We sell packing-line equipment from a catalogue to small food and parts packers, and they keep asking for something that spares people lifting cartons all day. I want a six-axis palletizing robot arm, complete with its gripper, ready to bolt to a concrete floor. Plan on 1,000 a year. It should handle 10 kg, gripper included, with a reach of 1.45 m from its centre to the wrist. The cartons are closed card boxes, 188 x 300 mm and 180 mm high, up to 0.5 kg each. They come in rows of four, 192 mm apart, and it takes a whole row at once.

Pallets can stand on any side, so it must reach the whole way round, and a loaded half turn may take 2 seconds. At 1.2 m from its centre it has to set carton undersides down anywhere from 150 to 900 mm above the floor, within 3 mm of plan. What's fixed to the floor must fit in 1.3 m square, and the lot should stay under 1,100 kg. It runs two shifts in dust and splashes, so IP54. Customers swap tools, so the tool face is ISO 9409-1-40-4-M6. If current or air fails, the cartons stay on and the arm doesn't sag. If the control runs away at full speed, the first three joints need end stops that take it. Someone must be able to free a joint by hand with the drives off.

Our existing cabinet gives you six 260 V drive outputs and 24 V, and reads joint positions over RS-422. Air is 6 bar. We machine, cut gears, grind, weld, fold sheet and paint ourselves, and have foundries, forges, moulders, extruders, hardeners, die cutters and board assemblers nearby.

# The design

## What the brief loads onto each joint

The hardest static case is the arm straight out. With estimated masses, axis 2 carries 9.81 × (48×0.35 + 29×0.78 + 8×1.1 + 5×1.3 + 10×1.48) = 680 N m. The gripper weighs about 6 kg and four full cartons 2 kg, so 8 kg of the 10 is used. Held sideways, they load the wrist with 9.81 × (6×0.145 + 2×0.295) = 14 N m; a full 10 kg at the same centre gives 18 N m.

For the half turn I estimate an inertia of 107 kg m² about axis 1. At 180°/s, a 2 s half turn needs 107 × 3.14 = 340 N m.

## Choices at the limits

| Choice | Taken | Other | Why the other loses |
|---|---|---|---|
| Height | 266 mm riser | Arm on the floor | At 1.2 m out and 900 mm up, the wrist would be 1.32 m from the shoulder; the links span 1.30 m |
| Lower arm | One-sided | Fork | A fork needs a second bearing line in true with the first. At rest, the one-sided arm is twisted by only 52×9.81×0.186 = 95 N m |
| Reducers 1 to 3 | Spur trains beside hollow axles | Bought cycloidal units | Spur trains suit our gear shop and can be renewed wheel by wheel |
| Wrist motors | In the elbow | At the wrist | A 60 mm motor on each side would nearly double the 136 mm width, and its cables would cross axis 4 |
| Grip | Vacuum from above | Jaws | Jaws need room beside the row on the pallet |
| Axis 1 stop | Block and slider | Fixed lug | A lug's own width takes part of the full turn |

## Six drives

| Axis | Needs, N m | Joint rated / peak | Ratio | Motor rated × ratio | Motor rpm, used / limit |
|---|---|---|---|---|---|
| 1 | 340 | 790 / 1,400 | 103 | 979 | 3,090 / 3,500 |
| 2 | 680 | 790 / 1,400 | 103 | 979 | 3,090 / 3,500 |
| 3 | 160 | 300 / 450 | 83 | 332 | 2,560 / 3,000 |
| 4 | 18 | 55 / 90 | 60 | 60 | 3,850 / 4,000 |
| 5 | 18 | 30 / 42 | 50.1 | 50 | 3,340 / 4,000 |
| 6 | 4 | 10 / 14 | 50.9 | 51 | 3,910 / 4,000 |

When axis 1 accelerates at peak torque, it tilts the axle of axis 2. Its taper roller bearings sit 90 mm apart, but their load lines meet the axle only about 60 mm apart, so they take 1,400/0.06 = 23 kN each. The lower arm is a closed iron box, 133 × 107 mm at mid-length with 6 mm walls, because a closed section resists the one-sided twist.

## Big joints that pass their own cables

Axes 1 and 2 each have the same train, and axis 3 has a smaller one of the same pattern. The harness runs through lined axles with clear bores of 62 and 35 mm. Brackets tie it on the joint axis, so it twists over 340 mm at axis 1: 180/0.34 = 530° a metre.

The last pair's teeth taper 1 in 25. A spring slides the pinion into mesh until its shaft lands on a thrust disc picked at assembly, so the teeth close without wedging. At peak torque the teeth push back with 1,400/0.129 × 0.02 = 217 N. The spring gives about 280 N, but only 222 N with the lowest disc.

## A wrist without motors

Belts from two elbow motors turn two shafts, one inside the other. Each drives a bevel pair and a spur train in one cheek of the wrist. Eccentric idler pins set the play of the spur gears. No motor wire crosses axes 4 to 6. The gripper's hose and cable run outside, and a swivel passes them over axis 6.

## Stopping past a full turn

A block under the turning case meets a loose slider in the base's groove and pushes it along, onto a buffer at 182°. Axis 2 has two buffers beside a lug on the arm, and axis 3 a bush on a 16 mm pin. I estimate forces of 23, 29 and 15 kN from the arm's own energy, 530 J at axis 1. A runaway motor pushes on with up to 1,400 N m, which over that buffer's 40 mm adds 1,400 × 0.04/0.112 = 500 J.

## Keeping four cartons

There is one 80 mm cup per carton. At half a bar below the air outside, each pulls 5,027 mm² × 0.05 N/mm² = 250 N. The valves are normally open, so the ejectors go on drawing without current. Non-return valves hold the vacuum if air fails.

## Pieces and how they are made

At 1,000 a year, sand moulds suit the large castings, whose closed oil and cable rooms need cores. Most of their walls have 1.5° of draft, and most machined faces 3 mm of stock.

| Pieces | Material | Process |
|---|---|---|
| Base, frame, lower arm, tilt body | Ductile iron | Sand cast, milled |
| Gear covers, elbow housing, nose, hood, wrist housing and covers, frame cover | Aluminium A356 | Sand cast, milled |
| Gears, pinion shafts | 16MnCr5 | Turned, hobbed, case-hardened; seats ground |
| Axles, outer wrist shaft, idler pins, tool flange | 42CrMo4 | Turned, ground |
| Stop block, slider | 42CrMo4 | Laser-cut or sawn, milled |
| Inner wrist shaft | Hardened shaft steel | Ends turned |
| Forearm tube | S355 | Turned from hollow bar |
| Riser | S235 | Plate flame- or laser-cut, beams welded, cleats sawn |
| Connector box | DC01 | Laser-cut, folded, welded |
| Bottom plate, tie brackets | Galvanised DX51D | Laser-cut, brackets bent |
| Motor and belt plates, shaft carrier, gripper plates, adapter | 6061-T6 | Laser-cut or turned |
| Gripper rails | 6063-T6 | Sawn profile |
| Cable tubes | Acetal | Turned |
| Plungers, spring caps | Phosphor bronze, 11SMnPb30 | Turned |
| Springs | Spring steel | Coiled |
| Buffers of axes 1 and 2 | TPU | Milled or sawn |
| Gaskets | NBR, foam | Die cut |
| Measurement board | FR4 | Etched, placed |

Motors with brakes and resolvers, bearings, seals, bevel gears, belts, valves, ejectors and swivel are bought.

## Building and opening it

Axle and intermediate shaft are meshed on the bench, stood in the gear cover and brought into the case together. No taper roller bearing is pressed home through its rollers. The base goes on from below, then come the motors, lower arm, elbow and the finished upper arm. The harness is threaded before the covers close. Gear covers have jacking threads, and the frame cover and elbow hood open the cable runs. Two M12 eyes lift the arm onto its riser; a strap higher up must keep it from tipping over. A badly placed strap would let it fall, so a safe lift is missed. The eyes must move from the base to the frame, above the folded robot's centre of mass; that centre, and bosses for the eyes clear of the oil rooms, have to be worked out.

## Verdicts

| Target | Verdict |
|---|---|
| 1,000 a year | Processes chosen for it; not costed |
| 10 kg at 1.45 m | Reach met: 150 + 700 + 600 = 1,450 mm. Load to be tested |
| Row of four, gripper in the 10 kg | Met, about 8 kg by estimate |
| All round | Met, ±180° |
| Half turn in 2 s | To be tested; 1.4 s by estimate at rated torque |
| 150 to 900 mm high at 1.2 m | Met: 1.07 and 1.18 m from the shoulder, of 1.30 |
| Within 3 mm | Not shown. The play of axes 5 and 6 alone comes to 2.7 mm at the end of the row, which leaves 0.3 mm for axes 1 to 4, bending and calibration. The whole sum must be done, then tested |
| 1.3 m square, bolted to concrete | Size met, 1.16 m; the hold of its four M20 anchors has to be worked out |
| Under 1,100 kg | Met, about 970 kg |
| IP54, two shifts | To be tested; the life of gears and bearings is still to be calculated |
| ISO tool face | Met: four M6 on a 40 mm circle, 25 mm recess, 6 mm pin hole |
| Cartons stay, arm holds | Arm met: brake 2 holds 12×103 = 1,236 N m against 680; vacuum holding time on card to be tested, and if it's too short, the cups need vacuum reservoirs |
| End stops | Not shown: the buffers must be sized again with the motors still driving, then tested |
| Freeing a joint | Met by six brake buttons while the cabinet's 24 V is on; missed in a power cut, when someone pinned stays pinned. A battery must then feed them, with 0.8 A for one large brake at a time; its running time, charger and place in the cabinet have to be worked out with the buyer. Button 2 lets the arm drop with up to 680 N m, and button 3 the upper arm with up to 160, so a hoist or fork truck must carry the arm before anyone presses either. A 100 x 60 mm sign beside the buttons says so |
| Cabinet and air | Motors, board and valves suit them, but the cabinet lacks the battery for the brake buttons; to be tested together |

These weak spots stay open:
- The gear flanks stay as hobbed, which gives axis 5 about 13 minutes of arc of play and axis 6 about 11. Precise work must approach from one side; if that doesn't hold the 3 mm, the wrist's flanks must be ground.
- The springs' margin on the lowest disc is only 5 N at axes 1 and 2, and 3 N at axis 3. A coil's usual tolerance is more, so both kinds must be made stronger.
- Where their motions add, axes 5 and 6 cannot both run at full speed: motor 6 would need 3,910 + 1,700 rpm. The control must cap it at 4,000.
- With axis 5 past 90°, the long gripper can meet the upper arm, so the robot's program must keep it clear.
- The thick places in the castings, such as the base's feet, need checking on the first pours.

To the buyer: the model that follows still has its lifting eyes on the base, and the battery for the brake buttons isn't in it. Both hold up the robot's release, because people could be hurt without them. The battery also means an addition to your cabinet, which needs your word.

design.py (build123d, millimetres) builds the pieces and their assembly, and ends with product, the parts list, where each made piece names the folder of its shop programs. Its other words: bodies: what moves as one, the first standing still; joins: how the copies of a body hold; joints: a tree, each at 0 in the pose drawn; stops: copies that meet at the end of a range; couples: gears, screws, belts and cables; followers: pushed along until they touch; order: each copy with the way it comes from, and how far; show: about six seconds of the product at work; stands: false if it is held, hung or bolted down; mounted: what a wall, door or bench holds; pushed: stays until it is moved on; yearly: how many are made in a year; spec: the ratings, loads, sizes and flows of such a product; drives: what moves each axis; tools: tool points with their payload; harnesses: wires and cables with their ends, holds and runs, cut to length; tolerances: datums, sizes and fits that matter, by piece. Part 1 of 5:

FILE: design.py
"""Six-axis palletizing arm, 10 kg at 1.45 m, on a steel riser, with a vacuum gripper for four cartons.

Each link has its own frame: x forward, y to the robot's left, z up in the calibration pose.
An outline is a list of discs (u, v, radius), counter-clockwise, with a belt drawn round them;
u and v are the two coordinates square to the outline's axis, in the order x, y, z.
"""

import math
from bisect import bisect
from collections import defaultdict, namedtuple
from functools import cache
from itertools import accumulate
from types import SimpleNamespace as Sizes

from build123d import *


Ring = namedtuple("Ring", "bore outside width")
Gear = namedtuple("Gear", "module teeth shift start end taper play", defaults=(0, 0.04))  # play: the share of the module that comes off each tooth
Key = namedtuple("Key", "wide high long sunk")  # DIN 6885 A
Round = namedtuple("Round", "outer inner lead", defaults=((), 0.4))  # steps (diameter, from, to) along z; lead-in chamfer


def polar(radius, angle, about=(0, 0)):
    return about[0] + radius * math.cos(math.radians(angle)), about[1] + radius * math.sin(math.radians(angle))


def bolt_circle(diameter, count, first=0, about=(0, 0)):
    return [polar(diameter / 2, first + 360 * k / count, about) for k in range(count)]


def corners(u0, u1, v0, v1, r):
    """The discs of a rectangle with round corners."""
    return [(u0 + r, v0 + r, r), (u1 - r, v0 + r, r), (u1 - r, v1 - r, r), (u0 + r, v1 - r, r)]


def square(about, size, r):
    return corners(about[0] - size / 2, about[0] + size / 2, about[1] - size / 2, about[1] + size / 2, r)


def grown(discs, by):
    return [(u, v, r + by) for u, v, r in discs]


def swung(discs, angle, side, about=(0, 0)):
    """The discs turned by the angle about the origin and set at about; side -1 first mirrors them about the u axis."""
    return [(*polar(side * v, angle + 90, polar(u, angle, about)), r) for u, v, r in discs[::side]]


def centres(a, b):
    return a.module * (a.teeth + b.teeth) / 2


def tooth_heights(gear):
    """Addendum and dedendum in modules; tapered teeth are stubs, which keeps a land on their thin end."""
    return (0.85, 1.15) if gear.taper else (1, 1.25)


def tip(gear):
    return gear.module * (gear.teeth + 2 * (tooth_heights(gear)[0] + gear.shift))


def journal(bore):
    """The shaft's diameter in a bearing: m5, and n6 for the large ones."""
    return bore + (0.008 if bore < 12 else 0.012 if bore < 50 else 0.02 if bore < 80 else 0.035)


def seat(ring):
    """The housing's bore round a bearing: N7."""
    return ring.outside - (0.015 if ring.outside < 32 else 0.02 if ring.outside < 80 else 0.03)


def easy_journal(bore):
    """The shaft's diameter under a ring that slides on by hand: g5."""
    return bore - 0.008


def easy_seat(ring):
    """The bore round a ring that slides in by hand: H6."""
    return ring.outside + 0.008


def alloy_seat(ring):
    """The bore in an aluminium gear case, which is warmed to take the ring and still grips it in oil of 70 C."""
    return ring.outside - min(round(0.0007 * ring.outside, 2), 0.1)


def keyed_seat(bore):
    """The shaft's diameter in a keyed, hardened hub, which is pressed on cold."""
    return bore + round(0.0013 * bore, 3)


def shrunk_seat(bore):
    """The shaft's diameter in a hub that is shrunk on: the hub at 170 C, the shaft from dry ice."""
    return bore + round(0.002 * bore, 2)


def backlash(gear):
    """What comes off each tooth at mid-face; a tapered pinion gains what its wheel loses."""
    return gear.play * gear.module


def toothed(gear):
    """The step of a turned blank that takes these teeth."""
    return tip(gear), gear.start, gear.end


# ---------------------------------------------------------------- Axes
SHOULDER_OUT, SHOULDER_UP, LOWER_ARM = 150, 486.5, 700
ELBOW_UP, FOREARM, FLANGE_OUT = 115, 589, 65  # the wrist centre is 600 from axis 3
POSE = (-70.5, 16, -32, 0, 106, 19.5)
RANGES = ((-180, 180), (-90, 120), (-245, 65), (-200, 200), (-115, 115), (-400, 400))
SPEEDS = (180, 180, 185, 385, 400, 460)
TORQUES = ((790, 1400), (790, 1400), (300, 450), (55, 90), (30, 42), (10, 14))  # N m, rated and peak: the drives' current limits

# ---------------------------------------------------------------- Shop sizes
DRAFT, STOCK = 1.5, 3
SLOPE = math.tan(math.radians(DRAFT))
PRESS, SLIP, AXLE_SLIP = 0.04, 0.04, 0.16  # on a shaft's diameter: press fit in a casting, bored pilot, milled pilot
SET_PLAY = 0.01  # the play of lapped bevel teeth, which are shimmed at assembly
SHIM = 0.5  # picked in steps of 0.025 to give a pair of bearings its preload, or a bevel pair its play
MOTOR_SHIFT, MOTOR_RECESS, O_RING = 0.6, 5, 2.5  # a motor shifts in its recess to set its pinion's play; its pilot squeezes the O-ring to 2
GASKET, GASKET_SET, FOAM, FOAM_SET = 1.5, 1.25, 6, 4  # free and squeezed
TERMINAL, LOCK_WASHER = 1, Ring(5.3, 10, 0.6)  # under the head of an earth screw
SEAL_CASE, SEAL_LIP = 0.3, 0.6  # a rubber seal's interference in its bore and on its shaft
PITCH = {3: 0.5, 4: 0.7, 5: 0.8, 6: 1, 8: 1.25, 10: 1.5, 12: 1.75, 16: 2, 20: 2.5, 24: 1.5}
CLEAR = {3: 3.4, 4: 4.5, 5: 5.5, 6: 6.6, 8: 9, 10: 11, 16: 18.5, 20: 22}
SINK = {5: 10, 6: 11, 8: 14}
CLINCH = {4: (5.4, 7.9), 5: (6.4, 8.7)}  # a clinch nut's shank and body

# ---------------------------------------------------------------- Riser
RISER, RISER_PLATE = 1160, 50
BEAM_HIGH, BEAM_WIDE, BEAM_FLANGE, BEAM_WEB = 216, 190, 10, 10
RISER_TOP = BEAM_HIGH + RISER_PLATE
BEAM_AT = (RISER - BEAM_WIDE) / 2
CROSS_FLANGE, CROSS_WEB = 740, 2 * BEAM_AT - BEAM_WEB - 10
RISER_ROW = (-543, -181, 181, 543)
RISER_BOLTS = [(x, y) for x in RISER_ROW for y in RISER_ROW if RISER_ROW[-1] in (abs(x), abs(y))]
CLEAT, CLEAT_WALL, CLEAT_HIGH, CLEAT_GAUGE, CLEAT_ROWS = 80, 8, 150, 50, (-43, 43)

# ---------------------------------------------------------------- Motors
# The boss carries the front bearing up to 4 from the pinion, so that the teeth tilt by under 0.003 across their face.
BIG_MOTOR = Sizes(square=130, long=270, cap=75, plate=12, pilot=110, circle=145, screw=8, boss=(70, 50), shaft=20, rotor=60, stator=104)
MID_MOTOR = Sizes(square=80, long=165, cap=45, plate=8, pilot=70, circle=90, screw=6, boss=(38, 46), shaft=17, rotor=38, stator=62)
SMALL_MOTOR = Sizes(square=60, long=125, cap=35, plate=6, pilot=50, circle=70, screw=5, boss=(20, 4), shaft=14, rotor=26, stator=46)

# ---------------------------------------------------------------- Gear trains of axes 1 to 3
# Levels run along the axle, from the face of the link that it is bolted to.
# The final teeth taper 1 in 25. A spring, which beats their push at peak torque, slides the pinion into mesh until its shaft lands on a thrust disc.
# The disc is picked, over 1.5 either way, so that the thickest teeth just close: the mesh can't wedge, and has 0 to 0.06 of play (1.5 minutes of arc; axis 3: 2.5).
# At the inner point of single contact the final flanks bear 1240 MPa at rated and 1650 at peak torque (axis 3: 1350 and 1650), the motor pinions 1170 and 1450 at most.
# Each first wheel grips its shaft with over twice the peak torque (400 against 163 N m; axis 3: 215 against 65); its key clocks it and backs it up.
TAPER, STROKE, THICKENED = 0.04, 1.5, 0.12
Coil = namedtuple("Coil", "wire free")
Relief = namedtuple("Relief", "d deep")  # the room that a taper roller bearing's cage asks behind its cup
MAIN = Sizes(
    name="Main", motor=BIG_MOTOR, bore=72, pilot=5, collar=168, seat=112, end=159, split=58, back=30, ceiling=114, flange=166,
    outer=Ring(140, 190, 32), outer_at=22, outer_cage=Relief(177, 6), inner=Ring(100, 140, 25), inner_at=116, inner_cage=Relief(131, 5),
    outer_seal=Ring(140, 160, 10), inner_seal=Ring(100, 120, 10), seal_lead=(6, 8), liner=Ring(62, 79, 3),
    wheel=Gear(2.5, 103, -0.5, 54, 92, -TAPER, THICKENED), pinion=Gear(2.5, 12, 0.5, 52, 94, TAPER, -THICKENED), web=(66, 80), spring=Coil(2.5, 28),  # 280 N
    first=Gear(1, 156, -0.4, 94, 110), driver=Gear(1, 13, 0.4, 92, 112), hub=(42, 114), hub_bore=26, key=Key(8, 7, 18, 4),
    foot=Ring(20, 47, 18), head=Ring(17, 40, 16),
    bolts=bolt_circle(98, 12, 15), bolt=10, grip=17, dowel=(59, 0), wheel_bolts=bolt_circle(153, 12), screw=8, rim=21, rim_dowel=(10, 24))
ELBOW = Sizes(
    name="Elbow", motor=MID_MOTOR, bore=42, pilot=4, collar=104, seat=68, end=122, split=43, back=24, ceiling=90, flange=138,
    outer=Ring(80, 110, 20), outer_at=18, outer_cage=Relief(103, 4), inner=Ring(60, 85, 17), inner_at=91, inner_cage=Relief(79, 3),
    outer_seal=Ring(80, 100, 8), inner_seal=Ring(60, 75, 8), seal_lead=(4, 6), liner=Ring(35, 47, 3),
    wheel=Gear(2, 83, -0.5, 44, 68, -TAPER, THICKENED), pinion=Gear(2, 12, 0.5, 42, 70, TAPER, -THICKENED), web=(46, 59), spring=Coil(2, 30),  # 135 N
    first=Gear(0.8, 144, -0.4, 70, 86), driver=Gear(0.8, 12, 0.4, 69.5, 88), hub=(0, 86), hub_bore=21, key=Key(6, 6, 14, 3.5),
    foot=Ring(17, 40, 12), head=MAIN.head,
    bolts=bolt_circle(59, 10, 18), bolt=8, grip=14, dowel=(32, 0), wheel_bolts=bolt_circle(92, 12), screw=6, rim=16, rim_dowel=(6, 16))
RUN_GAP, DOWEL, DOWEL_LONG = 3, 6, 16
# A pair of dowels is tight in one piece and slides in what it locates
DOWEL_ZONE = {10: 0.06, 6: 0.04, 3: 0.03}  # the position tolerance of their holes, by the dowel's size
DOWEL_SLIP = {d: round(d + zone + 0.01, 2) for d, zone in DOWEL_ZONE.items()}  # the reamer for the holes in which they slide
WHEEL_SLIP, WHEEL_RECESS, RING_RELIEF, LINER_PLAY = 0.015, 220, STROKE + 0.5, 0.2
PLUNGER_HIGH, SPRING_D, SPRING_COILS, SPRING_FITTED, THRUST_DISC = 5, 16, 4, 21, Ring(6, 14, 4)
CAP_THREAD, CAP_HIGH, CAP_POCKET = 24, 18, 12
PLUG_THREAD = 12

# A bracket beyond the hollow axle ties the harness on the axis, so that it twists over 340 at axis 1 and 280 at axis 3: 550 degrees a metre at most
BRACKET_THICK, BRACKET_WIDE, BRACKET_SCREWS, BRACKET_TIE, TIE_NOTCH = 3, 20, (76, 88), 113, (4, 6)
BRACKET_PATH = [(95, 1.5), (61.5, 1.5), (61.5, 95.5), (9, 95.5), (9, 120)]

Train = namedtuple("Train", "size axis zero centre lay motor")


def train(size, axis, zero, centre, lay_angle, motor_angle):
    lay = polar(centres(size.wheel, size.pinion), lay_angle, centre)
    return Train(size, axis, zero, centre, lay, polar(centres(size.first, size.driver), motor_angle, lay))


SHOULDER = (SHOULDER_OUT, SHOULDER_UP)
TRAIN_1 = train(MAIN, "z", 195, (0, 0), 158, 211)
TRAIN_2 = train(MAIN, "y", -160, SHOULDER, -45, 62)
TRAIN_3 = train(ELBOW, "y", -135, (0, 0), 17, 253)

# ---------------------------------------------------------------- Base
FEET = ((280, 0), (250, 123), (250, -123))  # bolt radius and angle
FOOT_BOLTS, FOOT_HIGH, GUIDE_SLEEVE = [polar(*foot) for foot in FEET], 45, Ring(18, 25, 20)
BASE_RIM, BASE_TOP = 144, 188
SKIRT = [(197, -STOCK), (193, 104), (160, 140), (146, 146), (BASE_RIM, BASE_TOP), (86, BASE_TOP), (83, TRAIN_1.zero + STOCK)]
SKIRT_ROOM = [(188, 15), (185, 101), (155, 133), (138, 140), (136, 174), (66, 170)]
BASE_RIBS = [angle for _, angle in FEET] + [side * angle for angle in (30, 51, 72, 98) for side in (1, -1)]
BASE_BACK, SPIGOT_END, SPIGOT_HALF, SPIGOT_LOW, SPIGOT_TOP = -312, -328, 138, 10, 192
BASE_BOX = [(z, corners(SPIGOT_END - STOCK, front, -half, half, 10)) for z, front, half in ((-STOCK, -110, 153), (127, -132, 149), (190, -210, 147), (208, -218, 124))]
BASE_WINDOW = corners(-120, 120, 28, 174, 12)
BASE_MOUTH, BOTTOM_RECESS = [(0, 0, 152), (-270, 100, 20), (-270, -100, 20)], 6.5
# For eyebolts DIN 580 M12: collar 30, shank 20.5, ring 54, which turns clear of ribs and neck; each bears 240 kg on a slanting sling.
LIFT_EYES, LIFT_SEAT, LIFT_THREAD = [polar(176, 85), polar(176, -85)], 132, 24
RATING_PLATE, RATING_PLATE_ANGLE = corners(-58, 58, 24, 86, 4), 78
SERIAL_PLATE, SERIAL_PLATE_AT = corners(-29, 29, -35, 35, 3), (-268, 66, BASE_BOX[-1][0])
# Axis 1 stop: a block, sunk into the gear pan and screwed to it, pushes a slider round a groove in the base, onto a pad at 182 degrees either way.
# An overrun at full speed and reach brings 530 J. The pad, 100 cm3 of 60 Shore D, gives 40 at 23 kN: 60 MPa in the block's pocket, 5 kN on a screw
STOP_AT, STOP_WIDE, STOP_PLAY, GROOVE_FLOOR = 112, 32, 0.3, BASE_TOP - 26
BLOCK_HIGH, BLOCK_SUNK, BLOCK_SINK, SLIDER_HIGH, PAD_WIDE, PAD_HIGH = 20, 12, 8.5, 35, 30, 25
BLOCK_SECTOR, SLIDER_SECTOR, PAD_SECTOR, OVERTRAVEL = 32, 44, 63, 2  # degrees
BLOCK_SCREWS, BLOCK_SEAT = [polar(-STOP_AT, angle) for angle in (-8, 8)], TRAIN_1.zero + RUN_GAP + BLOCK_SUNK
STOP_TRAVEL = (BLOCK_SECTOR + SLIDER_SECTOR) / 2 + OVERTRAVEL
GROOVE_ANGLE = STOP_TRAVEL + SLIDER_SECTOR / 2 + PAD_SECTOR
SHEET, BOX_END = 2, -412
BOX_SCREWS, BOX_SCREW_HOLE = [(-322.5, 26), (-322.5, 176)], 6

# ---------------------------------------------------------------- Frame
MOTOR_LOBE = (TRAIN_1.motor[0], 0)
CASE_1 = [(0, 0, 158), (*TRAIN_1.lay, 103), (*MOTOR_LOBE, 94)]
CASE_2 = [(*SHOULDER, 158), (*TRAIN_2.lay, 103), (*TRAIN_2.motor, 88)]
CASE_TOP, CASE_SIDE = 324, 9
DECK = [(0, 0, 86), (*MOTOR_LOBE, 90)]
TOWER, TOWER_RIGHT, TOWER_RIM = [(*SHOULDER, 72), (-45, 455, 30), (-45, 370, 30), (104, 340, 30)], -62, 32
CABLE_BOX, ENTRY_FACE = [(-56, 376, 26), (34, 376, 26), (-12, 468, 26), (-56, 462, 26)], 132
ENTRY, ENTRY_WINDOW = corners(-78, 14, 388, 478, 12), corners(-65, 1, 401, 465, 18)
ENTRY_SCREWS = [disc[:2] for disc in corners(-78, 14, 388, 478, 9)]
FRAME_LID, LID_HIGH = [(*SHOULDER, 70), (90, 462, 42)], 26
# Axis 2 stop: a damper lies on each side of a lug on the lower arm, and meets a buttress that stands on the shoulder cover's rim. Their u runs out from the axis.
# An overrun at full speed and reach brings 470 J with the fall. The damper, 80 cm3 of 60 Shore D, gives 28 at 29 kN: under 70 MPa in buttress and lug.
DAMPER_OUT, DAMPER_LONG, DAMPER_THICK, DAMPER_ANGLE, DAMPER_DOWEL = (178, 214), 90, 25, 20, 24
DAMPER_DOWELS = [(u, 10 - DAMPER_LONG / 2) for u in (DAMPER_OUT[0] + 9, DAMPER_OUT[1] - 9)]
DAMPERS = [(90 + side * DAMPER_ANGLE, side) for side in (1, -1)]
SHOULDER_STOPS = [(angle - end + side * OVERTRAVEL, side) for (angle, side), end in zip(DAMPERS, RANGES[1])]
BUTTRESS = [(u, v + DAMPER_LONG / 2, 8) for u, v in ((124, 7), (210, 7), (208, 30), (100, 66))]

# ---------------------------------------------------------------- Lower arm
ARM_MID, ARM_WALL = -186, 6
ARM_ROWS = [(z, -half, half, outer, inner, (3.2, 5), ARM_MID) for z, half, outer, inner in (
    (0, 62, -238, -167), (90, 84, -241, -165), (205, 76, -245, -162), (300, 69, -246, -139),
    (450, 64, -244, -138), (600, 66, -239, -138), (LOWER_ARM, 70, -226, -140))]
ARM_DISC, ARM_BOSS, ARM_HEAD = 122, 68, 82
ARM_FOOT_FACE, ARM_HEAD_FACE = -247, -234
BIG_CAP, SMALL_CAP = Ring(0, 120, 12), Ring(0, 80, 10)
# Axis 3 stop: a bush of 60 Shore D on a hardened pin meets a lug on the elbow's gear cover, 2 degrees past either end of travel
ELBOW_STOP_AT, ELBOW_LUG, ELBOW_BUSH, ELBOW_PIN = 122, 36, Ring(16, 60, 17), 40  # distance from the axis, the lug's width, the bush, the pin's length
ARM_TOP, ARM_HATCH, ELBOW_DAMPER = (0, LOWER_ARM), (0, 450), (0, LOWER_ARM - ELBOW_STOP_AT)
ARM_FIXTURE = polar(190, 119)  # this hole runs through the rear damper's shelf
ARM_POST, ARM_EARTH, ARM_POST_SEAT = (-14, 456), (14, 456), -223
ARM_CLAMPS, SPARE_CLAMP, ARM_CLAMP_FACE = [(0, 175), (0, 430), (0, 590)], (0, 230), -249
ARM_RIDGE = [(z, back - 3, front + 3, ARM_MID - 14, ARM_MID + 6, (5, 5), ARM_MID) for z, back, front, *_ in ARM_ROWS]  # along the parting, front and back
ARM_GAUGE_PAD = corners(-78, -54, 594, 628, 4)  # it faces the elbow's pad, for the gauge that calibrates axis 3

# ---------------------------------------------------------------- Elbow
CASE_3 = [(0, 0, 106), (*TRAIN_3.lay, 78)]
ELBOW_LEFT = -45
HOOD_SEAT, HOOD_SIDE, BULGE_SIDE, ELBOW_RIGHT, HOOD_WALL = ELBOW_LEFT + FOAM_SET, 122, 183, -90, 5
HOOD = [(-72, 106, 20), (-30, 60, 20), (148, 20, 20), (148, 219, 20), (-66, 241, 26)]
HOOD_CROWN = [(-64, 108, 19), (-24, 64, 19), (141, 26, 19), (141, 208, 19), (-59, 226, 25)]
BULGE = [(-39, -22, 34), (50, -56, 34), (136, -56, 34), (136, 46, 34), (-39, 50, 34)]
BULGE_CROWN = [(-37, -20, 30), (50, -53, 30), (104, -53, 30), (104, 6, 30), (-37, 34, 30)]
HOOD_SCREWS, HOOD_EAR = [(-98, 236), (-98, 118), (-79, -8), (120, -96)], 10
HOOD_POCKET, HOOD_POCKETS = 28, [((-16, z), x + 10) for x, z in HOOD_SCREWS[:3]]  # diameter, then place and floor of the scoop at each rear screw
ELBOW_FRONT, BULKHEAD = 172, 24
FRONT = [(-41, 27, 49), (60, 22, 40), (60, 194, 40), (-41, 189, 49)]
FRONT_WINDOWS = [[(-24, 20, 11), (65, 20, 11), (65, 198, 11), (-32, 198, 11), (-32, 105, 11)], corners(-68, 76, 124, 211, 11)]
FRONT_SCREWS = [(10, 224), (-77, 165), (-76, 95), (-30, -8), (55, -5), (86, 60), (86, 170)]
FRONT_DOWELS, PLATE_SCREWS = [(88, 115), (12, -9)], [(-28, 196), (28, 196)]
ELBOW_STOP, ELBOW_GAUGE_PAD = (ELBOW_STOP_AT, 0), swung(corners(98, 118, -22, 22, 5), 202, 1)
AXIS_4 = (0, ELBOW_UP)
MOTOR_PLATE = 10
NOSE_BACK, NOSE_END, NOSE_R = ELBOW_FRONT + MOTOR_PLATE, 314, 64
NOSE_STUDS = {"junction": ("z", (206, 10), -17, -1), "stay": ("y", (204, 190), 97, 1), "hose clamp": ("z", (206, 40), 232, 1)}

# ---------------------------------------------------------------- Axis 4 and the belts
ROLL_WHEEL, ROLL_PINION = Gear(1, 128, -0.2, 201, 213, play=0.05), Gear(1, 16, 0.2, 194, 216, play=0.05)
ROLL_FIRST, ROLL_DRIVER = Gear(0.8, 90, -0.4, 185, 194), Gear(0.8, 12, 0.4, 183, 196)
ROLL_LAY = polar(centres(ROLL_WHEEL, ROLL_PINION), -90, AXIS_4)
ROLL_MOTOR = polar(centres(ROLL_FIRST, ROLL_DRIVER), 0, ROLL_LAY)
ROLL_SEAT, ROLL_KEY = 10, Key(3, 3, 8, 1.8)
B608, B6200, B6902, WHEEL_SEAL = Ring(8, 22, 7), Ring(10, 30, 9), Ring(15, 28, 7), Ring(15, 30, 7)
TUBE_BEARING, TUBE_SEAL, TUBE_BEARINGS = Ring(70, 100, 16), Ring(80, 100, 8), (228, 286)
TUBE_START, TUBE_BORE, TUBE_SCREWS = 211, 46, bolt_circle(58, 6)
BELT_MOTORS, BELT_AT, BELT_WIDE, BELT_PITCH, PULLEY_TEETH = [(-32, 175), (32, 175)], (161, 141), 9, 5, [(16, 48), (21, 32)]
BELT_LONG = (305, 270)
BELT_PLATE_AT, BELT_PLATE, PILLARS = 124, 6, [(-56, 136), (56, 136), (0, 190)]
OUTER_SHAFT, INNER_SHAFT, NEEDLE, THRUST_RING = 15, 8, Ring(8, 12, 10), Ring(8.1, 14, 5)
BELT_SCREW, BELT_SHIFT = 4, 1.5  # the motor slides on its screws: in to enter the belt, out to tension it

# ---------------------------------------------------------------- Wrist
WRIST_BACK, COLLAR, COLLAR_THICK, WRIST_PILOT = -150, 120, 10, 84
WRIST_SCREWS = bolt_circle(107, 6, 30)
CHEEK_IN, CHEEK_FLOOR, CHEEK_FACE, FORK_ROOT = 32.5, 44, 57, -52
SIDE_WHEEL, SIDE_IDLER, SIDE_PINION = [Gear(1, *row, play=0.035) for row in ((78, 0.3, 45, 55), (50, -0.3, 45, 55), (14, 0.3, 44, 56))]
# The idler is picked by tooth thickness in steps of 0.01, and its eccentric pin is turned until both meshes have the same mean play of 0.07.
# That bears 0.1 out of round on every gear; their seats are ground true to the pitch circle after the quench.
# With the bevels shimmed to 0.03, axis 5 has 13 minutes of arc and axis 6 has 11
IDLER_THROW = 0.1
IDLER_AT = (-centres(SIDE_WHEEL, SIDE_IDLER), 0)
CROSS_AT = (IDLER_AT[0] - centres(SIDE_IDLER, SIDE_PINION), 0)
CHEEK = [(0, 0, 50), (*IDLER_AT, 36), (*CROSS_AT, 21), (*IDLER_AT, 36)]
CHEEK_RIM, WRIST_COVER, COVER_BOSS = 8, 4, 11
HUB_BEARING, TILT_BEARING, B698, IDLER_SEAT = Ring(35, 47, 7), Ring(30, 42, 7), Ring(8, 19, 6), Ring(0, 16, 13)
CHEEK_BEARING, FLANGE_BEARING, FLANGE_SEAL, TILT_CAP = Ring(30, 47, 9), Ring(25, 42, 9), Ring(30, 42, 7), Ring(0, 47, 7)
TILT_HALF, TILT_PILOT, TILT_BACK, TILT_NOSE, FLANGE_BEARINGS = 31, 29.5, -29, 54, (23, 36)
TIGHT, BONDED = -0.01, 0.035  # on a hub's bore: pressed on at the bench, or slid on by hand with retaining compound
Bevel = namedtuple("Bevel", "module teeth mate face bore hub end fit")  # matched pairs; z runs from the cones' apex
TILT_BEVELS = Bevel(1.25, 18, 54, 7, 9, 19, 45, BONDED), Bevel(1.25, 54, 18, 7, 8, 12, 30 - SHIM, BONDED)
TURN_BEVELS = Bevel(1, 14, 42, 6, 6, 10.4, 22.3, TIGHT), Bevel(1, 42, 14, 6, 8, 14, -8, BONDED)  # this wheel lies in the dish of the other
DISH = Ring(0, 46, 12)
HAND_BEVELS = Bevel(1.5, 15, 30, 8, 8, 16, 24, TIGHT), Bevel(1.5, 30, 15, 8, 12, 29, FLANGE_BEARINGS[0] - SHIM, TIGHT)  # 740 N on a tooth at peak torque
FLAT = 0.6  # depth of the driving flat on a shaft
# ISO 9409-1-40-4-M6
FLANGE_D, FLANGE_RECESS, FLANGE_THICK, FLANGE_SCREWS, FLANGE_PIN = 50, 25, 10, bolt_circle(40, 4, 45), (20, 0)

# ---------------------------------------------------------------- Gripper; z = 0 is the flange's face
ADAPTER_HIGH, ADAPTER_D, ADAPTER_SCREWS, CARRIER = 72, 80, bolt_circle(66, 4), 8
SWIVEL, SWIVEL_FOOT, SWIVEL_FLANGE, SWIVEL_PORTS, TORQUE_PIN = Ring(54, 86, 39), -58, 14, 46, (24, 24)
RAIL, RAIL_LONG, RAIL_AT, RAIL_TOP = 30, 860, 60, -ADAPTER_HIGH - CARRIER
CARTON, CARTONS = (188, 300, 180), [192 * k for k in (-1.5, -0.5, 0.5, 1.5)]
STRAP, CUP_D, CUP_HIGH = 4, 80, 26
CARRIER_SCREWS = [(x, y) for x in (-55, 55) for y in (-RAIL_AT, RAIL_AT)]
VALVE_AT, VALVE, EJECTOR_AT, EJECTOR = -350, (64, 90, 76), -210, (104, 90, 76)


# ================================================================ Modelling helpers
PLANES = {"x": Plane.YZ, "y": Plane.XZ, "z": Plane.XY}
UNIT = {"x": Vector(1, 0, 0), "y": Vector(0, 1, 0), "z": Vector(0, 0, 1)}
ON_FLOOR = (Align.CENTER, Align.CENTER, Align.MIN)


def level_plane(axis, level):
    return Plane(UNIT[axis] * level, PLANES[axis].x_dir, PLANES[axis].z_dir)


def spot(axis, at, level, side=1):
    """The place at (u, v) on a level, with its z along the axis or against it."""
    return Plane(level_plane(axis, level).from_local_coords(tuple(at)), PLANES[axis].x_dir, UNIT[axis] * side).location


def belt_line(discs):
    """Arcs and tangents round the discs."""
    if len(discs) == 1:
        return Wire([Edge.make_circle(discs[0][2], Plane((*discs[0][:2], 0)))])
    pairs = list(zip(discs, [*discs[1:], discs[0]]))
    normals = [math.degrees(math.atan2(b[1] - a[1], b[0] - a[0]) - math.acos((a[2] - b[2]) / math.dist(a[:2], b[:2]))) for a, b in pairs]
    edges = []
    for k, (a, b) in enumerate(pairs):
        turn = (normals[k] - normals[k - 1]) % 360
        edges.append(Edge.make_three_point_arc(*(polar(a[2], normals[k - 1] + turn * f, a) for f in (0, 0.5, 1))))
        edges.append(Edge.make_line(polar(a[2], normals[k], a), polar(b[2], normals[k], b)))
    return Wire(edges)


def outline(axis, discs, level):
    return level_plane(axis, level) * Face(belt_line(discs))


def spaced(discs, inset, count, first=0):
    """Points at even steps round an outline, inside its edge."""
    line = belt_line(grown(discs, -inset))
    return [(round(p.X, 1), round(p.Y, 1)) for p in (line.position_at((k + first) / count) for k in range(count))]


def prism(axis, discs, a, b):
    with BuildPart() as block:
        extrude(outline(axis, discs, min(a, b)), abs(b - a), dir=UNIT[axis])
    return block.part


def arc_slot(axis, radius, angle, wide, a, b, draft=0):
    """Round-ended, about the origin, to that angle on both sides of u; full size at a."""
    with BuildPart() as block:
        with BuildSketch(Plane(spot(axis, (0, 0), a, 1 if b > a else -1))):
            SlotArc(Edge.make_three_point_arc(*(polar(radius, turn) for turn in (-angle, 0, angle))), wide)
        extrude(amount=abs(b - a), taper=draft)
    return block.part


def rim_at(shape, axis, level):
    return [e for e in shape.edges() if all(abs((e @ t).dot(UNIT[axis]) - level) < 1e-3 for t in (0, 0.3, 1))]


def lofted(axis, sections, edges=(0, 0), ruled=True):
    """A body through (level, discs) sections, its first and last edge rounded."""
    with BuildPart() as block:
        loft([outline(axis, discs, level) for level, discs in sections], ruled=ruled)
        for (level, _), radius in zip((sections[0], sections[-1]), edges):
            if radius:
                fillet(rim_at(block, axis, level), radius)
    return block.part


def pad(axis, discs, a, b, edge=0, slope=SLOPE):
    """A drafted boss: full size at a, rounded at b."""
    return lofted(axis, [(a, discs), (b, grown(discs, -abs(b - a) * slope))], (0, edge))


def mixed(a, b, f):
    return [tuple(p + (q - p) * f for p, q in zip(d, e)) for d, e in zip(a, b)]


def crowned(axis, foot, crown, a, b, edge):
    """A body that leaves its foot at the draft angle, bends over to the crown's outline and is rounded off at b."""
    sections = [(a + (b - a) * f, mixed(grown(foot, -(b - a) * f * SLOPE), crown, f ** 3)) for f in (0, 1 / 3, 2 / 3, 1)]
    return lofted(axis, sections, (0, edge), ruled=False)


def twin_pad(axis, discs, a, parting, b, edges=(0, 0)):
    """A boss drafted both ways from the parting."""
    return lofted(axis, [(level, grown(discs, -abs(level - parting) * SLOPE)) for level in (a, parting, b)], edges)


def draft_wedge(axis, low, high, pull, parting=0, reach=200):
    """All between two levels of an axis, drafted both ways from the parting."""
    along, across = UNIT[axis].cross(UNIT[pull]), [(low, 0), (low + reach * SLOPE, reach), (high - reach * SLOPE, reach), (high, 0)]
    points = [UNIT[axis] * a + UNIT[pull] * (parting + b) - along * 900 for a, b in across + [(a, -b) for a, b in across[2:0:-1]]]
    return Solid.extrude(Face(Wire.make_polygon(points)), along * 1800)


def revolved(points, blend=0):
    """The (radius, z) section turned about z, its corners off the two ends blended."""
    with BuildPart() as piece:
        with BuildSketch(Plane.XZ) as section_:
            add(Face(Wire.make_polygon(points)))
            if blend:
                low, high = min(z for _, z in points), max(z for _, z in points)
                fillet([v for v in section_.vertices() if v.X > 0 and low < v.Y < high], blend)
        revolve(axis=Axis.Z)
    return piece.part


def dome(points, blend=0):
    return revolved([(0, points[0][1]), *points, (0, points[-1][1])], blend)


def contour(steps, lead, way):
    """(radius, z) along the steps of a shaft (way 1) or a bore (way -1), each outer corner chamfered."""
    radii = [[d / 2 for d in (step[0] if isinstance(step[0], tuple) else step[:1] * 2)] for step in steps]
    points = []
    for k, ((r0, r1), (_, z0, z1)) in enumerate(zip(radii, steps)):
        c = min(lead, (z1 - z0) / 3, r0)
        before = k == 0 or way * (r0 - radii[k - 1][1]) > c + 0.1
        after = k == len(steps) - 1 or way * (r1 - radii[k + 1][0]) > c + 0.1
        points += [(r0 - way * c, z0), (r0, z0 + c)] if before and c else [(r0, z0)]
        points += [(r1, z1 - c), (r1 - way * c, z1)] if after and c else [(r1, z1)]
    return [p for k, p in enumerate(points) if not k or p != points[k - 1]]


def turned(shape):
    outer = contour(shape.outer, shape.lead, 1)
    return revolved(outer + contour(shape.inner, shape.lead, -1)[::-1]) if shape.inner else dome(outer)


def involute(gear, level, count):
    """(radius, half the tooth's angle) up a 20 degree flank."""
    m, z, pressure = gear.module, gear.teeth, math.radians(20)
    pitch = m * z / 2
    base, root, top = pitch * math.cos(pressure), pitch + m * (gear.shift - tooth_heights(gear)[1]), tip(gear) / 2
    thick = m * (math.pi / 2 + 2 * gear.shift * math.tan(pressure)) - backlash(gear) + gear.taper * (level - (gear.start + gear.end) / 2)

    def half(r):
        roll = math.acos(min(base / r, 1))
        return math.degrees(thick / (2 * pitch) + math.tan(pressure) - pressure - math.tan(roll) + roll)

    return [(r, half(r)) for r in (root + (top - root) * k / (count - 1) for k in range(count))]


def tooth_outline(gear, level):
    """The teeth at one level, with a gap on +x."""
    z, edges = gear.teeth, []
    arcs = 2 if z < 30 else 1
    points = involute(gear, level, 2 * arcs + 1)
    for k in range(z):
        mid = 360 * (k + 0.5) / z
        up, down = [polar(r, mid - half) for r, half in points], [polar(r, mid + half) for r, half in points[::-1]]
        for flank, onward in ((up, down[0]), (down, polar(points[0][0], mid + 360 / z - points[0][1]))):
            edges += [Edge.make_three_point_arc(*flank[2 * i:2 * i + 3]) for i in range(arcs)] + [Edge.make_line(flank[-1], onward)]
    return Pos(0, 0, level) * Face(Wire(edges))


def teeth(gear):
    with BuildPart() as rim:
        if gear.taper:
            loft([tooth_outline(gear, level) for level in (gear.start, gear.end)], ruled=True, clean=False)
        else:
            extrude(tooth_outline(gear, gear.start), gear.end - gear.start, dir=(0, 0, 1), clean=False)
    return rim.part


def geared(shape, gear):
    """A turned piece with teeth on one step."""
    with BuildPart() as piece:
        add(teeth(gear))
        for side in ([p for p in contour(shape.outer, shape.lead, 1) if p[1] <= gear.start][:-1], [p for p in contour(shape.outer, shape.lead, 1) if p[1] >= gear.end][1:]):
            if side:
                add(dome(side))
        if shape.inner:
            add(dome([p for p in contour(shape.inner, shape.lead, -1) if p[0]]), mode=Mode.SUBTRACT)
    return piece.part


# ---------------------------------------------------------------- Machined features; each runs from start to level
Setup = namedtuple("Setup", "name axis side features")  # side: the end of the axis that the tools come from
Flat = namedtuple("Flat", "name discs start level")
Bore = namedtuple("Bore", "name at d start level cored fit", defaults=(0, True))  # cored: the hole that is there before
Groove = namedtuple("Groove", "name radius angle wide start level")
Holes = namedtuple("Holes", "name kind points d start level point", defaults=(140,))  # kind: drill, tap, ream, sink or countersink
LEAD = 0.5


def pilot_hole(holes):
    """Diameter and full depth of the drill that goes first."""
    depth = abs(holes.level - holes.start)
    if holes.kind == "tap":
        return math.ceil(round((holes.d - PITCH[holes.d]) * 10, 3)) / 10, depth + 3 * PITCH[holes.d]
    return (round(holes.d - 0.2, 1), depth + (holes.point == 140)) if holes.kind == "ream" else (holes.d, depth)


def zero_mark(centre, radius, angle, face, floor, long=6):
    """A notch in a rim; it faces its twin on the next link when the axis is at zero."""
    return Flat("zero mark", [(*polar(r, angle, centre), 2) for r in (radius - long, radius + 4)], face, floor)


def hole_shape(holes):
    """One hole, from z = 0 downward."""
    r, depth, (drill, deep) = holes.d / 2, abs(holes.level - holes.start), pilot_hole(holes)
    if holes.kind == "sink":
        return dome([(r, -depth), (r, 0)])
    if holes.kind == "countersink":
        return revolved([(0, 0), (0, -r), (r, 0)])
    step = [(drill / 2, -deep), (drill / 2, -depth)] if deep > depth else []
    return revolved([(0, 0), (0, -deep - drill / 2 / math.tan(math.radians(holes.point / 2))), *step, (r, -depth), (r, 0)])


def machined(blank, setups):
    """The blank with its faces, bores and holes cut."""
    with BuildPart() as piece:
        add(blank)
        for _, axis, side, features in setups:
            for f in features:
                if isinstance(f, Flat):
                    add(prism(axis, f.discs, f.start + side, f.level), mode=Mode.SUBTRACT, clean=False)
                elif isinstance(f, Groove):
                    add(arc_slot(axis, f.radius, f.angle, f.wide, f.start + side, f.level), mode=Mode.SUBTRACT, clean=False)
                elif isinstance(f, Bore):
                    r, lead = f.d / 2, LEAD * f.fit
                    with Locations(spot(axis, f.at, f.start, side)):
                        add(dome([(r, -abs(f.level - f.start)), (r, -LEAD), (r + lead, 0)] if lead else [(r, -abs(f.level - f.start)), (r, 0)]), mode=Mode.SUBTRACT, clean=False)
                else:
                    with Locations(*[spot(axis, p, f.start, side) for p in f.points]):
                        add(hole_shape(f), mode=Mode.SUBTRACT, clean=False)
    return piece.part


# ---------------------------------------------------------------- Flowing bodies
def oval(x, y0, y1, z0, z1, below, above, mid):
    """The outline across X at x: y0 to y1 wide at height mid, z0 to z1 high."""
    y, half, edges = (y0 + y1) / 2, (y1 - y0) / 2, []
    for high, power in ((z1 - mid, above), (z0 - mid, below)):
        lean = SLOPE * abs(high)
        turns = [k * math.pi / 400 for k in range(401)]
        rise = [abs(math.sin(t)) ** (2 / power) if 0 < k < 400 else 0 for k, t in enumerate(turns)]
        fine = [Vector(x, y + (half - lean * r) * math.copysign(abs(math.cos(t)) ** (2 / power), math.cos(t)), mid + high * r) for t, r in zip(turns, rise)]
        run = [0, *accumulate((b - a).length for a, b in zip(fine, fine[1:]))]
        spots = [(bisect(run, s := run[-1] * k / 12) - 1, s) for k in range(1, 12)]
        points = [fine[0], *(fine[i] + (fine[i + 1] - fine[i]) * ((s - run[i]) / (run[i + 1] - run[i])) for i, s in spots), fine[-1]]
        ways = [Vector(0, -lean, way * high).normalized() * (run[-1] / 12) for way in (1, -1)]
        edges.append(Edge.make_spline(points, ways, parameters=list(range(13)), scale=False))
    return Wire(edges)


def flowing(rows, at, wall=0, count=20):
    """A smooth solid through rows (x, y0, y1, z0, z1, fullness, mid), or with wall the room in it."""
    flat = [(x, y0 + wall, y1 - wall, z0 + wall, z1 - wall, *n, mid) for x, y0, y1, z0, z1, n, mid in rows]
    steps = [b[0] - a[0] for a, b in zip(flat, flat[1:])]
    rates = [[(v - u) / h for u, v in zip(a, b)] for a, b, h in zip(flat, flat[1:], steps)]
    slopes = [rates[0], *([2 * p * q / (p + q) if p * q > 0 else 0 for p, q in zip(a, b)] for a, b in zip(rates, rates[1:])), rates[-1]]
    sections = []
    for i in range(count):
        s, k = i * sum(steps) / (count - 1), 0
        while k < len(steps) - 1 and s > steps[k]:
            s, k = s - steps[k], k + 1
        t, h = s / steps[k], steps[k]
        sections.append(at * oval(*((1 + 2 * t) * (1 - t) ** 2 * a + t * (1 - t) ** 2 * h * p + t * t * (3 - 2 * t) * b + t * t * (t - 1) * h * q
                                    for a, b, p, q in zip(flat[k], flat[k + 1], slopes[k], slopes[k + 1]))))
    return Solid.make_loft(sections)


# ================================================================ Gear cases of axes 1 to 3
def case_screws(t, case):
    return spaced(case, t.size.rim / 2 + 1, 12 if t.size is MAIN else 10, 0.4)


def case_dowels(t, case):
    return spaced(case, t.size.rim / 2 + 1, 2)


def motor_screws(at, motor):
    return bolt_circle(motor.circle, 4, 45, at)


def moved(points, by):
    return [(u + by[0], v + by[1]) for u, v in points]


def foot_at(s):
    """The level of the lay shaft's bearing in the cover; like the other one it stands off the gears by more than the shaft's stroke."""
    return s.pinion.start - RING_RELIEF - s.foot.width


def head_at(s):
    return s.hub[1] + RING_RELIEF


def seal_backs(s):
    """The levels of the outer and the inner seal's back, each beyond its bearing's cage."""
    return s.outer_at - s.outer_cage.deep - s.outer_seal.width, s.inner_at + s.inner.width + s.inner_cage.deep + s.inner_seal.width


def axle_pilot(s):
    return s.outer.bore - s.seal_lead[0]


def gear_room(t, pockets):
    """The oil room of a gear case as cast: its pockets (discs, level), less the bearing bosses, with the cored bores."""
    s, z = t.size, t.zero
    mouth = z + s.split - STOCK - 1
    with BuildPart() as room:
        for discs, level in pockets:
            add(pad(t.axis, discs, mouth, z + level, 3))
        add(pad(t.axis, [(*t.centre, s.inner.outside / 2 + 11)], z + s.flange, z + s.inner_at, 3), mode=Mode.SUBTRACT)
        add(pad(t.axis, [(*t.lay, s.head.outside / 2 + 10)], z + s.flange, z + s.ceiling, 3), mode=Mode.SUBTRACT)
        add(pad(t.axis, [(*t.lay, s.head.outside / 2 + 5)], z + s.first.start, z + head_at(s) + 2))
        add(pad(t.axis, [(*t.centre, s.inner.outside / 2 + 4)], z + s.first.start, z + s.inner_at))
        add(pad(t.axis, [(*t.centre, s.inner.outside / 2 - STOCK)], z + s.inner_at - 1, z + s.inner_at + s.inner.width - STOCK))
        add(pad(t.axis, [(*t.centre, s.inner.bore / 2 - 1)], z + s.inner_at, z + s.end + 8))
    return room.part


def case_seats(t, case):
    """What is cut in a gear case from its open side."""
    s, z, bored = t.size, t.zero, seat if t.size is MAIN else alloy_seat
    face, floor, seal_back, head = z + s.split, z + s.inner_at + s.inner.width, z + seal_backs(s)[1], z + head_at(s) + s.head.width
    return [Flat("joint face", grown(case, 3), face - STOCK, face),
            Bore("axle bearing seat", t.centre, bored(s.inner), z + s.inner_at, floor, s.inner.bore - 6),
            Bore("cage relief", t.centre, s.inner_cage.d, floor, floor + s.inner_cage.deep, s.inner.bore - 6, False),
            Bore("seal seat", t.centre, s.inner_seal.outside, floor + s.inner_cage.deep, seal_back, s.inner.bore - 6),
            Bore("axle passage", t.centre, s.inner.bore + 4, seal_back, z + s.end + 3, s.inner.bore - 6, False),
            Bore("pinion bearing seat", t.lay, bored(s.head), z + head_at(s) + 2, head),
            Bore("inner ring relief", t.lay, s.head.outside - 5, head, head + RING_RELIEF, 0, False),
            Holes("cover screws", "tap", case_screws(t, case), s.screw, face, face + 2.5 * s.screw),
            Holes("dowels", "ream", case_dowels(t, case), s.rim_dowel[0], face, face + s.rim_dowel[1] / 2)]

def motor_seat(t):
    """What is cut in a gear case from the motor's side."""
    s, m, face = t.size, t.size.motor, t.zero + t.size.flange
    return [Flat("motor seat", square(t.motor, m.square + 4, 11), face + STOCK + 2, face),
            Bore("motor recess", t.motor, m.pilot + MOTOR_SHIFT, face, face - MOTOR_RECESS),
            Bore("pinion passage", t.motor, m.boss[0] + 4, face - MOTOR_RECESS, t.zero + s.first.end - 2, 0, False),
            Holes("spot face", "sink", [t.lay], CAP_THREAD + 6, face + STOCK + 3, face),
            Holes("spring cap", "tap", [t.lay], CAP_THREAD, face, face - CAP_HIGH - 4),
            Holes("plunger bore", "drill", [t.lay], CAP_THREAD - PITCH[CAP_THREAD], face, t.zero + head_at(s) + s.head.width),
            Holes("motor screws", "tap", motor_screws(t.motor, m), m.screw, face, face - m.screw - 8)]


def lay_boss_top(s):
    """The level of the cover's boss round the pinion's bearing; it stays clear of the wheel's rim."""
    return s.split if s.wheel.start > s.split else s.wheel.start - RUN_GAP


def lay_boss(t):
    """What stands out of a cover behind the pinion's bearing."""
    s = t.size
    return pad(t.axis, [(*t.lay, s.foot.outside / 2 + 7)], t.zero + s.back + 2, t.zero + foot_at(s) - THRUST_DISC.width - 4, 2)


def cover_cuts(t, case, plugs, mark):
    """mark: the radius and angle of the axis's zero mark."""
    s, z = t.size, t.zero
    face, cored, floor, foot = z + s.split, s.outer.bore - 6, z + s.outer_at - SHIM, z + foot_at(s)
    cage = z + s.outer_at - s.outer_cage.deep
    jacks = Holes("jacking threads", "tap", spaced(case, s.rim / 2 + 1, 2, 0.96), s.screw, face, face - s.grip)
    return [Setup("joint side", t.axis, 1, [
                Flat("joint face", grown(case, 75), face + STOCK, face),
                Bore("axle bearing seat", t.centre, alloy_seat(s.outer), face, floor, cored),
                Bore("cage relief", t.centre, s.outer_cage.d, floor, cage, cored, False),
                Bore("seal seat", t.centre, s.outer_seal.outside, cage, z + seal_backs(s)[0], cored),
                Bore("axle passage", t.centre, s.outer.bore + 4, z + seal_backs(s)[0], z + RUN_GAP - 0.5, cored, False),
                Bore("pinion bearing seat", t.lay, alloy_seat(s.foot), z + lay_boss_top(s), foot),
                Bore("inner ring relief", t.lay, s.foot.outside - 7, foot, foot - RING_RELIEF, 0, False),
                Bore("thrust disc seat", t.lay, THRUST_DISC.outside, foot - RING_RELIEF, foot - THRUST_DISC.width),
                Holes("cover screws", "drill", case_screws(t, case), CLEAR[s.screw], face, face - s.grip - 1),
                Holes("jacking holes", "drill", jacks.points, pilot_hole(jacks)[0], face, face - s.grip - 6), jacks,
                Holes("dowels", "ream", case_dowels(t, case), DOWEL_SLIP[s.rim_dowel[0]], face, face - s.rim_dowel[1] / 2 - 1),
                Holes("oil plugs", "tap", plugs, PLUG_THREAD, face, z + s.back - 1)]),
            Setup("outside", t.axis, -1, [
                Holes("counterbores", "sink", case_screws(t, case) + jacks.points, SINK[s.screw], z + RUN_GAP - 1, face - s.grip),
                Holes("plug seats", "sink", plugs, 20, z + s.back - 4, z + s.back + 2),
                zero_mark(t.centre, *mark, z + RUN_GAP, z + RUN_GAP + 3)])]


def stop_outline(corner=6):
    """The block under the gear pan, whose striking faces are radial."""
    inner, outer = STOP_AT - STOP_WIDE / 2 + corner, STOP_AT + STOP_WIDE / 2 - corner
    return [(*polar(-r, side * (BLOCK_SECTOR / 2 - math.degrees(math.asin(corner / r)))), corner) for r, side in ((inner, -1), (outer, -1), (outer, 1), (inner, 1))]


# ================================================================ Base
BOTTOM_SCREWS = spaced(BASE_MOUTH, -10, 12)
BASE_SEAT = TRAIN_1.zero - MAIN.pilot - MAIN.grip
BASE_BRACKET, EARTH_BAR, EARTH_BAR_SCREWS = 180, (129, 120), [(0, -36), (0, 36)]
TUBE_SEAT = TRAIN_1.zero - MAIN.pilot - MAIN.liner.width - LINER_PLAY
BASE_CUTS = [
    Setup("underside", "z", -1, [
        Flat("sole", corners(-345, 312, -250, 250, 45), -STOCK, 0),
        Flat("bottom plate recess", grown(BASE_MOUTH, 20), 0, BOTTOM_RECESS),
        Bore("bolt seat", (0, 0), 124, BASE_SEAT - STOCK - 1, BASE_SEAT, 62, False),
        Holes("bottom plate screws", "tap", BOTTOM_SCREWS, 5, BOTTOM_RECESS, 17),
        Holes("foot bolts", "drill", FOOT_BOLTS, CLEAR[16], 0, FOOT_HIGH + STOCK),
        *[Bore("guide sleeve seat", at, GUIDE_SLEEVE.outside, 0, GUIDE_SLEEVE.width / 2 + 1, CLEAR[16]) for at in FOOT_BOLTS[1:]],
        Flat("bracket seat", [(*polar(r, BASE_BRACKET), 14) for r in (58, BRACKET_SCREWS[1])], BASE_SEAT - STOCK - 1, BASE_SEAT),
        Holes("bracket screws", "tap", [polar(r, BASE_BRACKET) for r in BRACKET_SCREWS], 5, BASE_SEAT, BASE_SEAT + 8.5)]),
    Setup("top", "z", 1, [
        Flat("neck", [(0, 0, 90)], TRAIN_1.zero + STOCK, TRAIN_1.zero),
        Bore("axle pilot", (0, 0), axle_pilot(MAIN), TRAIN_1.zero, TRAIN_1.zero - MAIN.pilot, 62),
        Bore("tube flange seat", (0, 0), MAIN.liner.outside + 1, TRAIN_1.zero - MAIN.pilot, TUBE_SEAT, 62),
        Bore("cable way", (0, 0), MAIN.bore, TUBE_SEAT, BASE_SEAT - 1, 62),
        Holes("axle bolts", "drill", MAIN.bolts, CLEAR[MAIN.bolt], TRAIN_1.zero - MAIN.pilot, BASE_SEAT - 1),
        Holes("axle dowel", "ream", [MAIN.dowel], DOWEL, TRAIN_1.zero - MAIN.pilot, TRAIN_1.zero - MAIN.pilot - 9),
        Groove("stop groove", STOP_AT, GROOVE_ANGLE, STOP_WIDE + 2 * STOP_PLAY, BASE_TOP, GROOVE_FLOOR),
        zero_mark((0, 0), BASE_RIM, 90, BASE_TOP, BASE_TOP - 3),
        Holes("washer seats", "sink", FOOT_BOLTS, 34, FOOT_HIGH + STOCK + 1, FOOT_HIGH),
        *[Bore("lifting eye seat", at, 44, LIFT_SEAT + 12, LIFT_SEAT, 0, False) for at in LIFT_EYES],
        Holes("lifting eyes", "tap", LIFT_EYES, 12, LIFT_SEAT, LIFT_SEAT - LIFT_THREAD)]),
    Setup("back", "x", -1, [
        Flat("back face", corners(-160, 160, -8, 216, 26), BASE_BACK - 25, SPIGOT_END),
        *[Flat("spigot", corners(*strip, 11), SPIGOT_END, BASE_BACK) for strip in (
            (SPIGOT_HALF, 165, -14, 225), (-165, -SPIGOT_HALF, -14, 225), (-165, 165, SPIGOT_TOP, 220), (-165, 165, -14, SPIGOT_LOW))]])]
BASE_JIG = [Setup("side", "y", side, [Holes("box screws", "tap", BOX_SCREWS, 5, side * SPIGOT_HALF, side * (SPIGOT_HALF - 10))]) for side in (1, -1)]
BASE_JIG += [Setup("back", "x", -1, [Holes("earth bar", "tap", moved(EARTH_BAR_SCREWS, EARTH_BAR), 5, SPIGOT_END, SPIGOT_END + 10)])]


@cache
def base_skin():
    with BuildPart() as skin:
        add(dome(SKIRT, 5))
        add(lofted("z", BASE_BOX, (0, 5)))
        for reach, angle in FEET:
            with Locations(Rot(0, 0, angle)):
                add(pad("z", [(reach + 4, -18, 20), (reach + 4, 18, 20), (160, 38, 20), (160, -38, 20)], -STOCK, FOOT_HIGH + STOCK, 4))
                for side in (1, -1):
                    add(lofted("z", [(36, [(135, 47 * side, 9), (reach + 6, 27 * side, 9)]), (152, [(132, 47 * side, 5), (180, 40 * side, 5)])], (0, 3)))
        with Locations(*[Rot(0, 0, angle) for angle in BASE_RIBS]):
            add(pad("z", [(135, 0, 8), (166, 0, 8)], 112, 170, 5))
        for side in (1, -1):
            add(pad("z", [(-149, 151 * side, 10)], -STOCK, 112, 5))
        for at in LIFT_EYES:
            add(pad("z", [(*at, 20)], -STOCK, LIFT_SEAT + STOCK, 1))
        add(arc_slot("z", STOP_AT, GROOVE_ANGLE, STOP_WIDE - 4, BASE_TOP + 1, GROOVE_FLOOR + STOCK, DRAFT), mode=Mode.SUBTRACT)
    return skin.part


@cache
def base_room():
    with BuildPart() as room:
        add(dome(SKIRT_ROOM, 4))
        add(lofted("z", [(15, corners(-300, -110, -142, 142, 8)), (122, corners(-299, -138, -141, 141, 8)),
                         (185, corners(-298, -216, -139, 139, 8)), (200, corners(-297, -224, -120, 120, 8))]))
        add(prism("x", BASE_WINDOW, -345, -285))
        add(pad("z", BASE_MOUTH, -STOCK, 18))
        add(pad("z", [(0, 0, 33)], 160, TRAIN_1.zero + STOCK + 1))
        for at in LIFT_EYES:
            add([pad("z", [(*at, 29)], 150, LIFT_SEAT - 8, 6), pad("z", [(*at, 15)], 150, LIFT_SEAT - LIFT_THREAD - 14, 6)], mode=Mode.SUBTRACT)
        add(arc_slot("z", STOP_AT + 2, GROOVE_ANGLE + 3, STOP_WIDE + 20, GROOVE_FLOOR - 8, BASE_TOP), mode=Mode.SUBTRACT)
    return room.part


def cast(skin, *rooms):
    with BuildPart() as casting:
        add(skin)
        for room in rooms:
            add(room, mode=Mode.SUBTRACT)
    return casting.part


def make_base():
    return machined(cast(base_skin(), base_room()), BASE_CUTS + BASE_JIG)


def make_rating_plate():
    with BuildPart() as label:
        add(revolved([*SKIRT[:2], *[(r + 0.8, z) for r, z in SKIRT[1::-1]]]))
        add(prism("y", RATING_PLATE, 0, 300), mode=Mode.INTERSECT)
    return label.part


def make_serial_plate():
    return plate(SERIAL_PLATE, 1)


def make_release_sign():
    return plate(RELEASE_SIGN, 1)


# ================================================================ Frame
FRAME_FOOT = TRAIN_1.zero + MAIN.split - STOCK
LID_SCREWS = spaced(FRAME_LID, 7, 5, 0.3)
FRAME_POST, POST_WALL = (-20, 412), -52
FRAME_CLAMP, BACK_CLAMP, FRAME_RIGHT = (0, 288), (0, 282), 2 - CASE_1[0][2]
FRAME_BACK = MOTOR_LOBE[0] - CASE_1[2][2]
# Axis 1 is filled through the breather's hole until oil leaves the level hole, two thirds up its upper bearing; a slanted hole vents the room over that bearing.
# The other cases are shut, and two thirds full at most, which keeps them under 0.3 bar at 70 C
BREATHER_AT, BREATHER_SEAT, DECK_WALL = (-112, -40), TRAIN_1.zero + MAIN.flange, 12
LEVEL_PLUG, LEVEL_PLUG_SEAT = (-100, 333), -85
VENT = Pos(-MAIN.inner_cage.d / 2, 0, TRAIN_1.zero + MAIN.inner_at + MAIN.inner.width + MAIN.inner_cage.deep / 2) * Rot(0, 120, 0)
VENT_HOLE = Holes("vent", "drill", [(0, 0)], 4, 3, -21)
FRAME_FIXTURE = case_dowels(TRAIN_1, CASE_1) + [case_screws(TRAIN_1, CASE_1)[k] for k in (4, 5, 7, 11)]  # these holes run through
FRAME_JIG = [Setup("right side", "y", -1, [Holes("tie post", "tap", [FRAME_POST], 6, TOWER_RIGHT - 1, POST_WALL + 3)]),
             Setup("back", "x", -1, [Holes("hose clamp", "tap", [BACK_CLAMP], 8, FRAME_BACK, FRAME_BACK + 10)])]
FRAME_CUTS = [
    Setup("axis 1 case", "z", -1, [*case_seats(TRAIN_1, CASE_1), Holes("fixture holes", "drill", FRAME_FIXTURE, CLEAR[5], FRAME_FOOT + STOCK, CASE_TOP)]),
    Setup("axis 2 case", "y", -1, [
        *case_seats(TRAIN_2, CASE_2),
        Holes("plug seat", "sink", [LEVEL_PLUG], 20, LEVEL_PLUG_SEAT - 4, LEVEL_PLUG_SEAT),
        Holes("level plug", "tap", [LEVEL_PLUG], PLUG_THREAD, LEVEL_PLUG_SEAT, LEVEL_PLUG_SEAT + 17),
        Holes("clamp seat", "sink", [FRAME_CLAMP], 24, FRAME_RIGHT - 3, FRAME_RIGHT),
        Holes("hose clamp", "tap", [FRAME_CLAMP], 8, FRAME_RIGHT, FRAME_RIGHT + 10)]),
    Setup("top", "z", 1, [
        *motor_seat(TRAIN_1),
        Holes("plug seat", "sink", [BREATHER_AT], 28, BREATHER_SEAT + STOCK + 2, BREATHER_SEAT),
        Holes("breather", "tap", [BREATHER_AT], PLUG_THREAD, BREATHER_SEAT, BREATHER_SEAT - DECK_WALL)]),
    Setup("left side", "y", 1, [
        *motor_seat(TRAIN_2),
        Flat("cover seat", grown(FRAME_LID, 2), TOWER_RIM + STOCK, TOWER_RIM),
        Flat("cable entry seat", grown(ENTRY, 14), ENTRY_FACE + STOCK, ENTRY_FACE),
        Holes("cover screws", "tap", LID_SCREWS, 5, TOWER_RIM, TOWER_RIM - 12),
        Holes("entry screws", "tap", ENTRY_SCREWS, 5, ENTRY_FACE, ENTRY_FACE - 10)])]


def flat_case(discs, low, top, edge):
    """An upright drum whose top falls away to both sides of the parting."""
    with BuildPart() as drum:
        add(prism("z", discs, low, top + 0.5))
        fillet(rim_at(drum, "z", top + 0.5), edge)
        add(draft_wedge("z", 0, top, "y"), mode=Mode.INTERSECT)
    return drum.part


@cache
def frame_skin():
    with BuildPart() as skin:
        add(flat_case(CASE_1, FRAME_FOOT, CASE_TOP, 24))
        add(flat_case(DECK, CASE_TOP - 30, TRAIN_1.zero + MAIN.flange + STOCK + 2, 5))
        add(twin_pad("y", grown(CASE_2, 2.7), TRAIN_2.zero + MAIN.split - STOCK, 0, CASE_SIDE, (0, 8)))
        add(twin_pad("y", TOWER, TOWER_RIGHT, 0, TOWER_RIM + STOCK, (12, 0)))
        add(lofted("y", [(-30, grown(CABLE_BOX, -12)), (0, CABLE_BOX), (95, grown(CABLE_BOX, -2.5)), (ENTRY_FACE + STOCK, ENTRY)]))
    return skin.part


@cache
def frame_rooms():
    """The oil rooms of axes 1 and 2, and the dry room that joins their hollow axles."""
    floor, wall = TRAIN_1.zero + MAIN.end + 2, TRAIN_2.zero + MAIN.end + 2
    with BuildPart() as dry:
        add(twin_pad("y", [(-56, floor + 16, 16), (36, floor + 16, 16), (-14, 464, 17), (-54, 458, 17)], POST_WALL, 0, 92, (5, 5)))
        add(lofted("y", [(84, grown(CABLE_BOX, -14)), (ENTRY_FACE - 16, grown(ENTRY_WINDOW, 2))]))
        add(prism("y", ENTRY_WINDOW, 80, ENTRY_FACE + STOCK + 1))
        add(twin_pad("y", [(0, 420, 40), (100, 462, 40)], POST_WALL + 2, 0, TOWER_RIM - 8, (5, 5)))
        with Locations(spot("y", SHOULDER, 0)):
            add(dome([(82, -60), (80, -16), (66, wall)]), mode=Mode.SUBTRACT)
        add(pad("y", grown(FRAME_LID, -14), TOWER_RIM + STOCK + 1, wall))
    deck = [(*TRAIN_1.motor, 56), (-90, 0, 72)]
    with BuildPart() as shoulder:
        add(gear_room(TRAIN_2, [(grown(CASE_2, -MAIN.rim + 1), MAIN.wheel.end + 5), ([(*TRAIN_2.lay, 82.5), (*TRAIN_2.motor, 56)], MAIN.flange - 8)]))
        add(shoulder_hollow())
        for at in motor_screws(TRAIN_2.motor, BIG_MOTOR):
            add(pad("y", [(*at, 10)], CASE_SIDE, -19, 4), mode=Mode.SUBTRACT)
    with BuildPart() as waist:
        add(gear_room(TRAIN_1, [(grown(CASE_1, -MAIN.rim + 1), MAIN.ceiling), (deck, MAIN.flange - DECK_WALL)]))
        for at in motor_screws(TRAIN_1.motor, BIG_MOTOR):
            add(pad("z", [(*at, 10)], TRAIN_1.zero + MAIN.flange, TRAIN_1.zero + MAIN.flange - 26, 4), mode=Mode.SUBTRACT)
    return waist.part, shoulder.part, dry.part
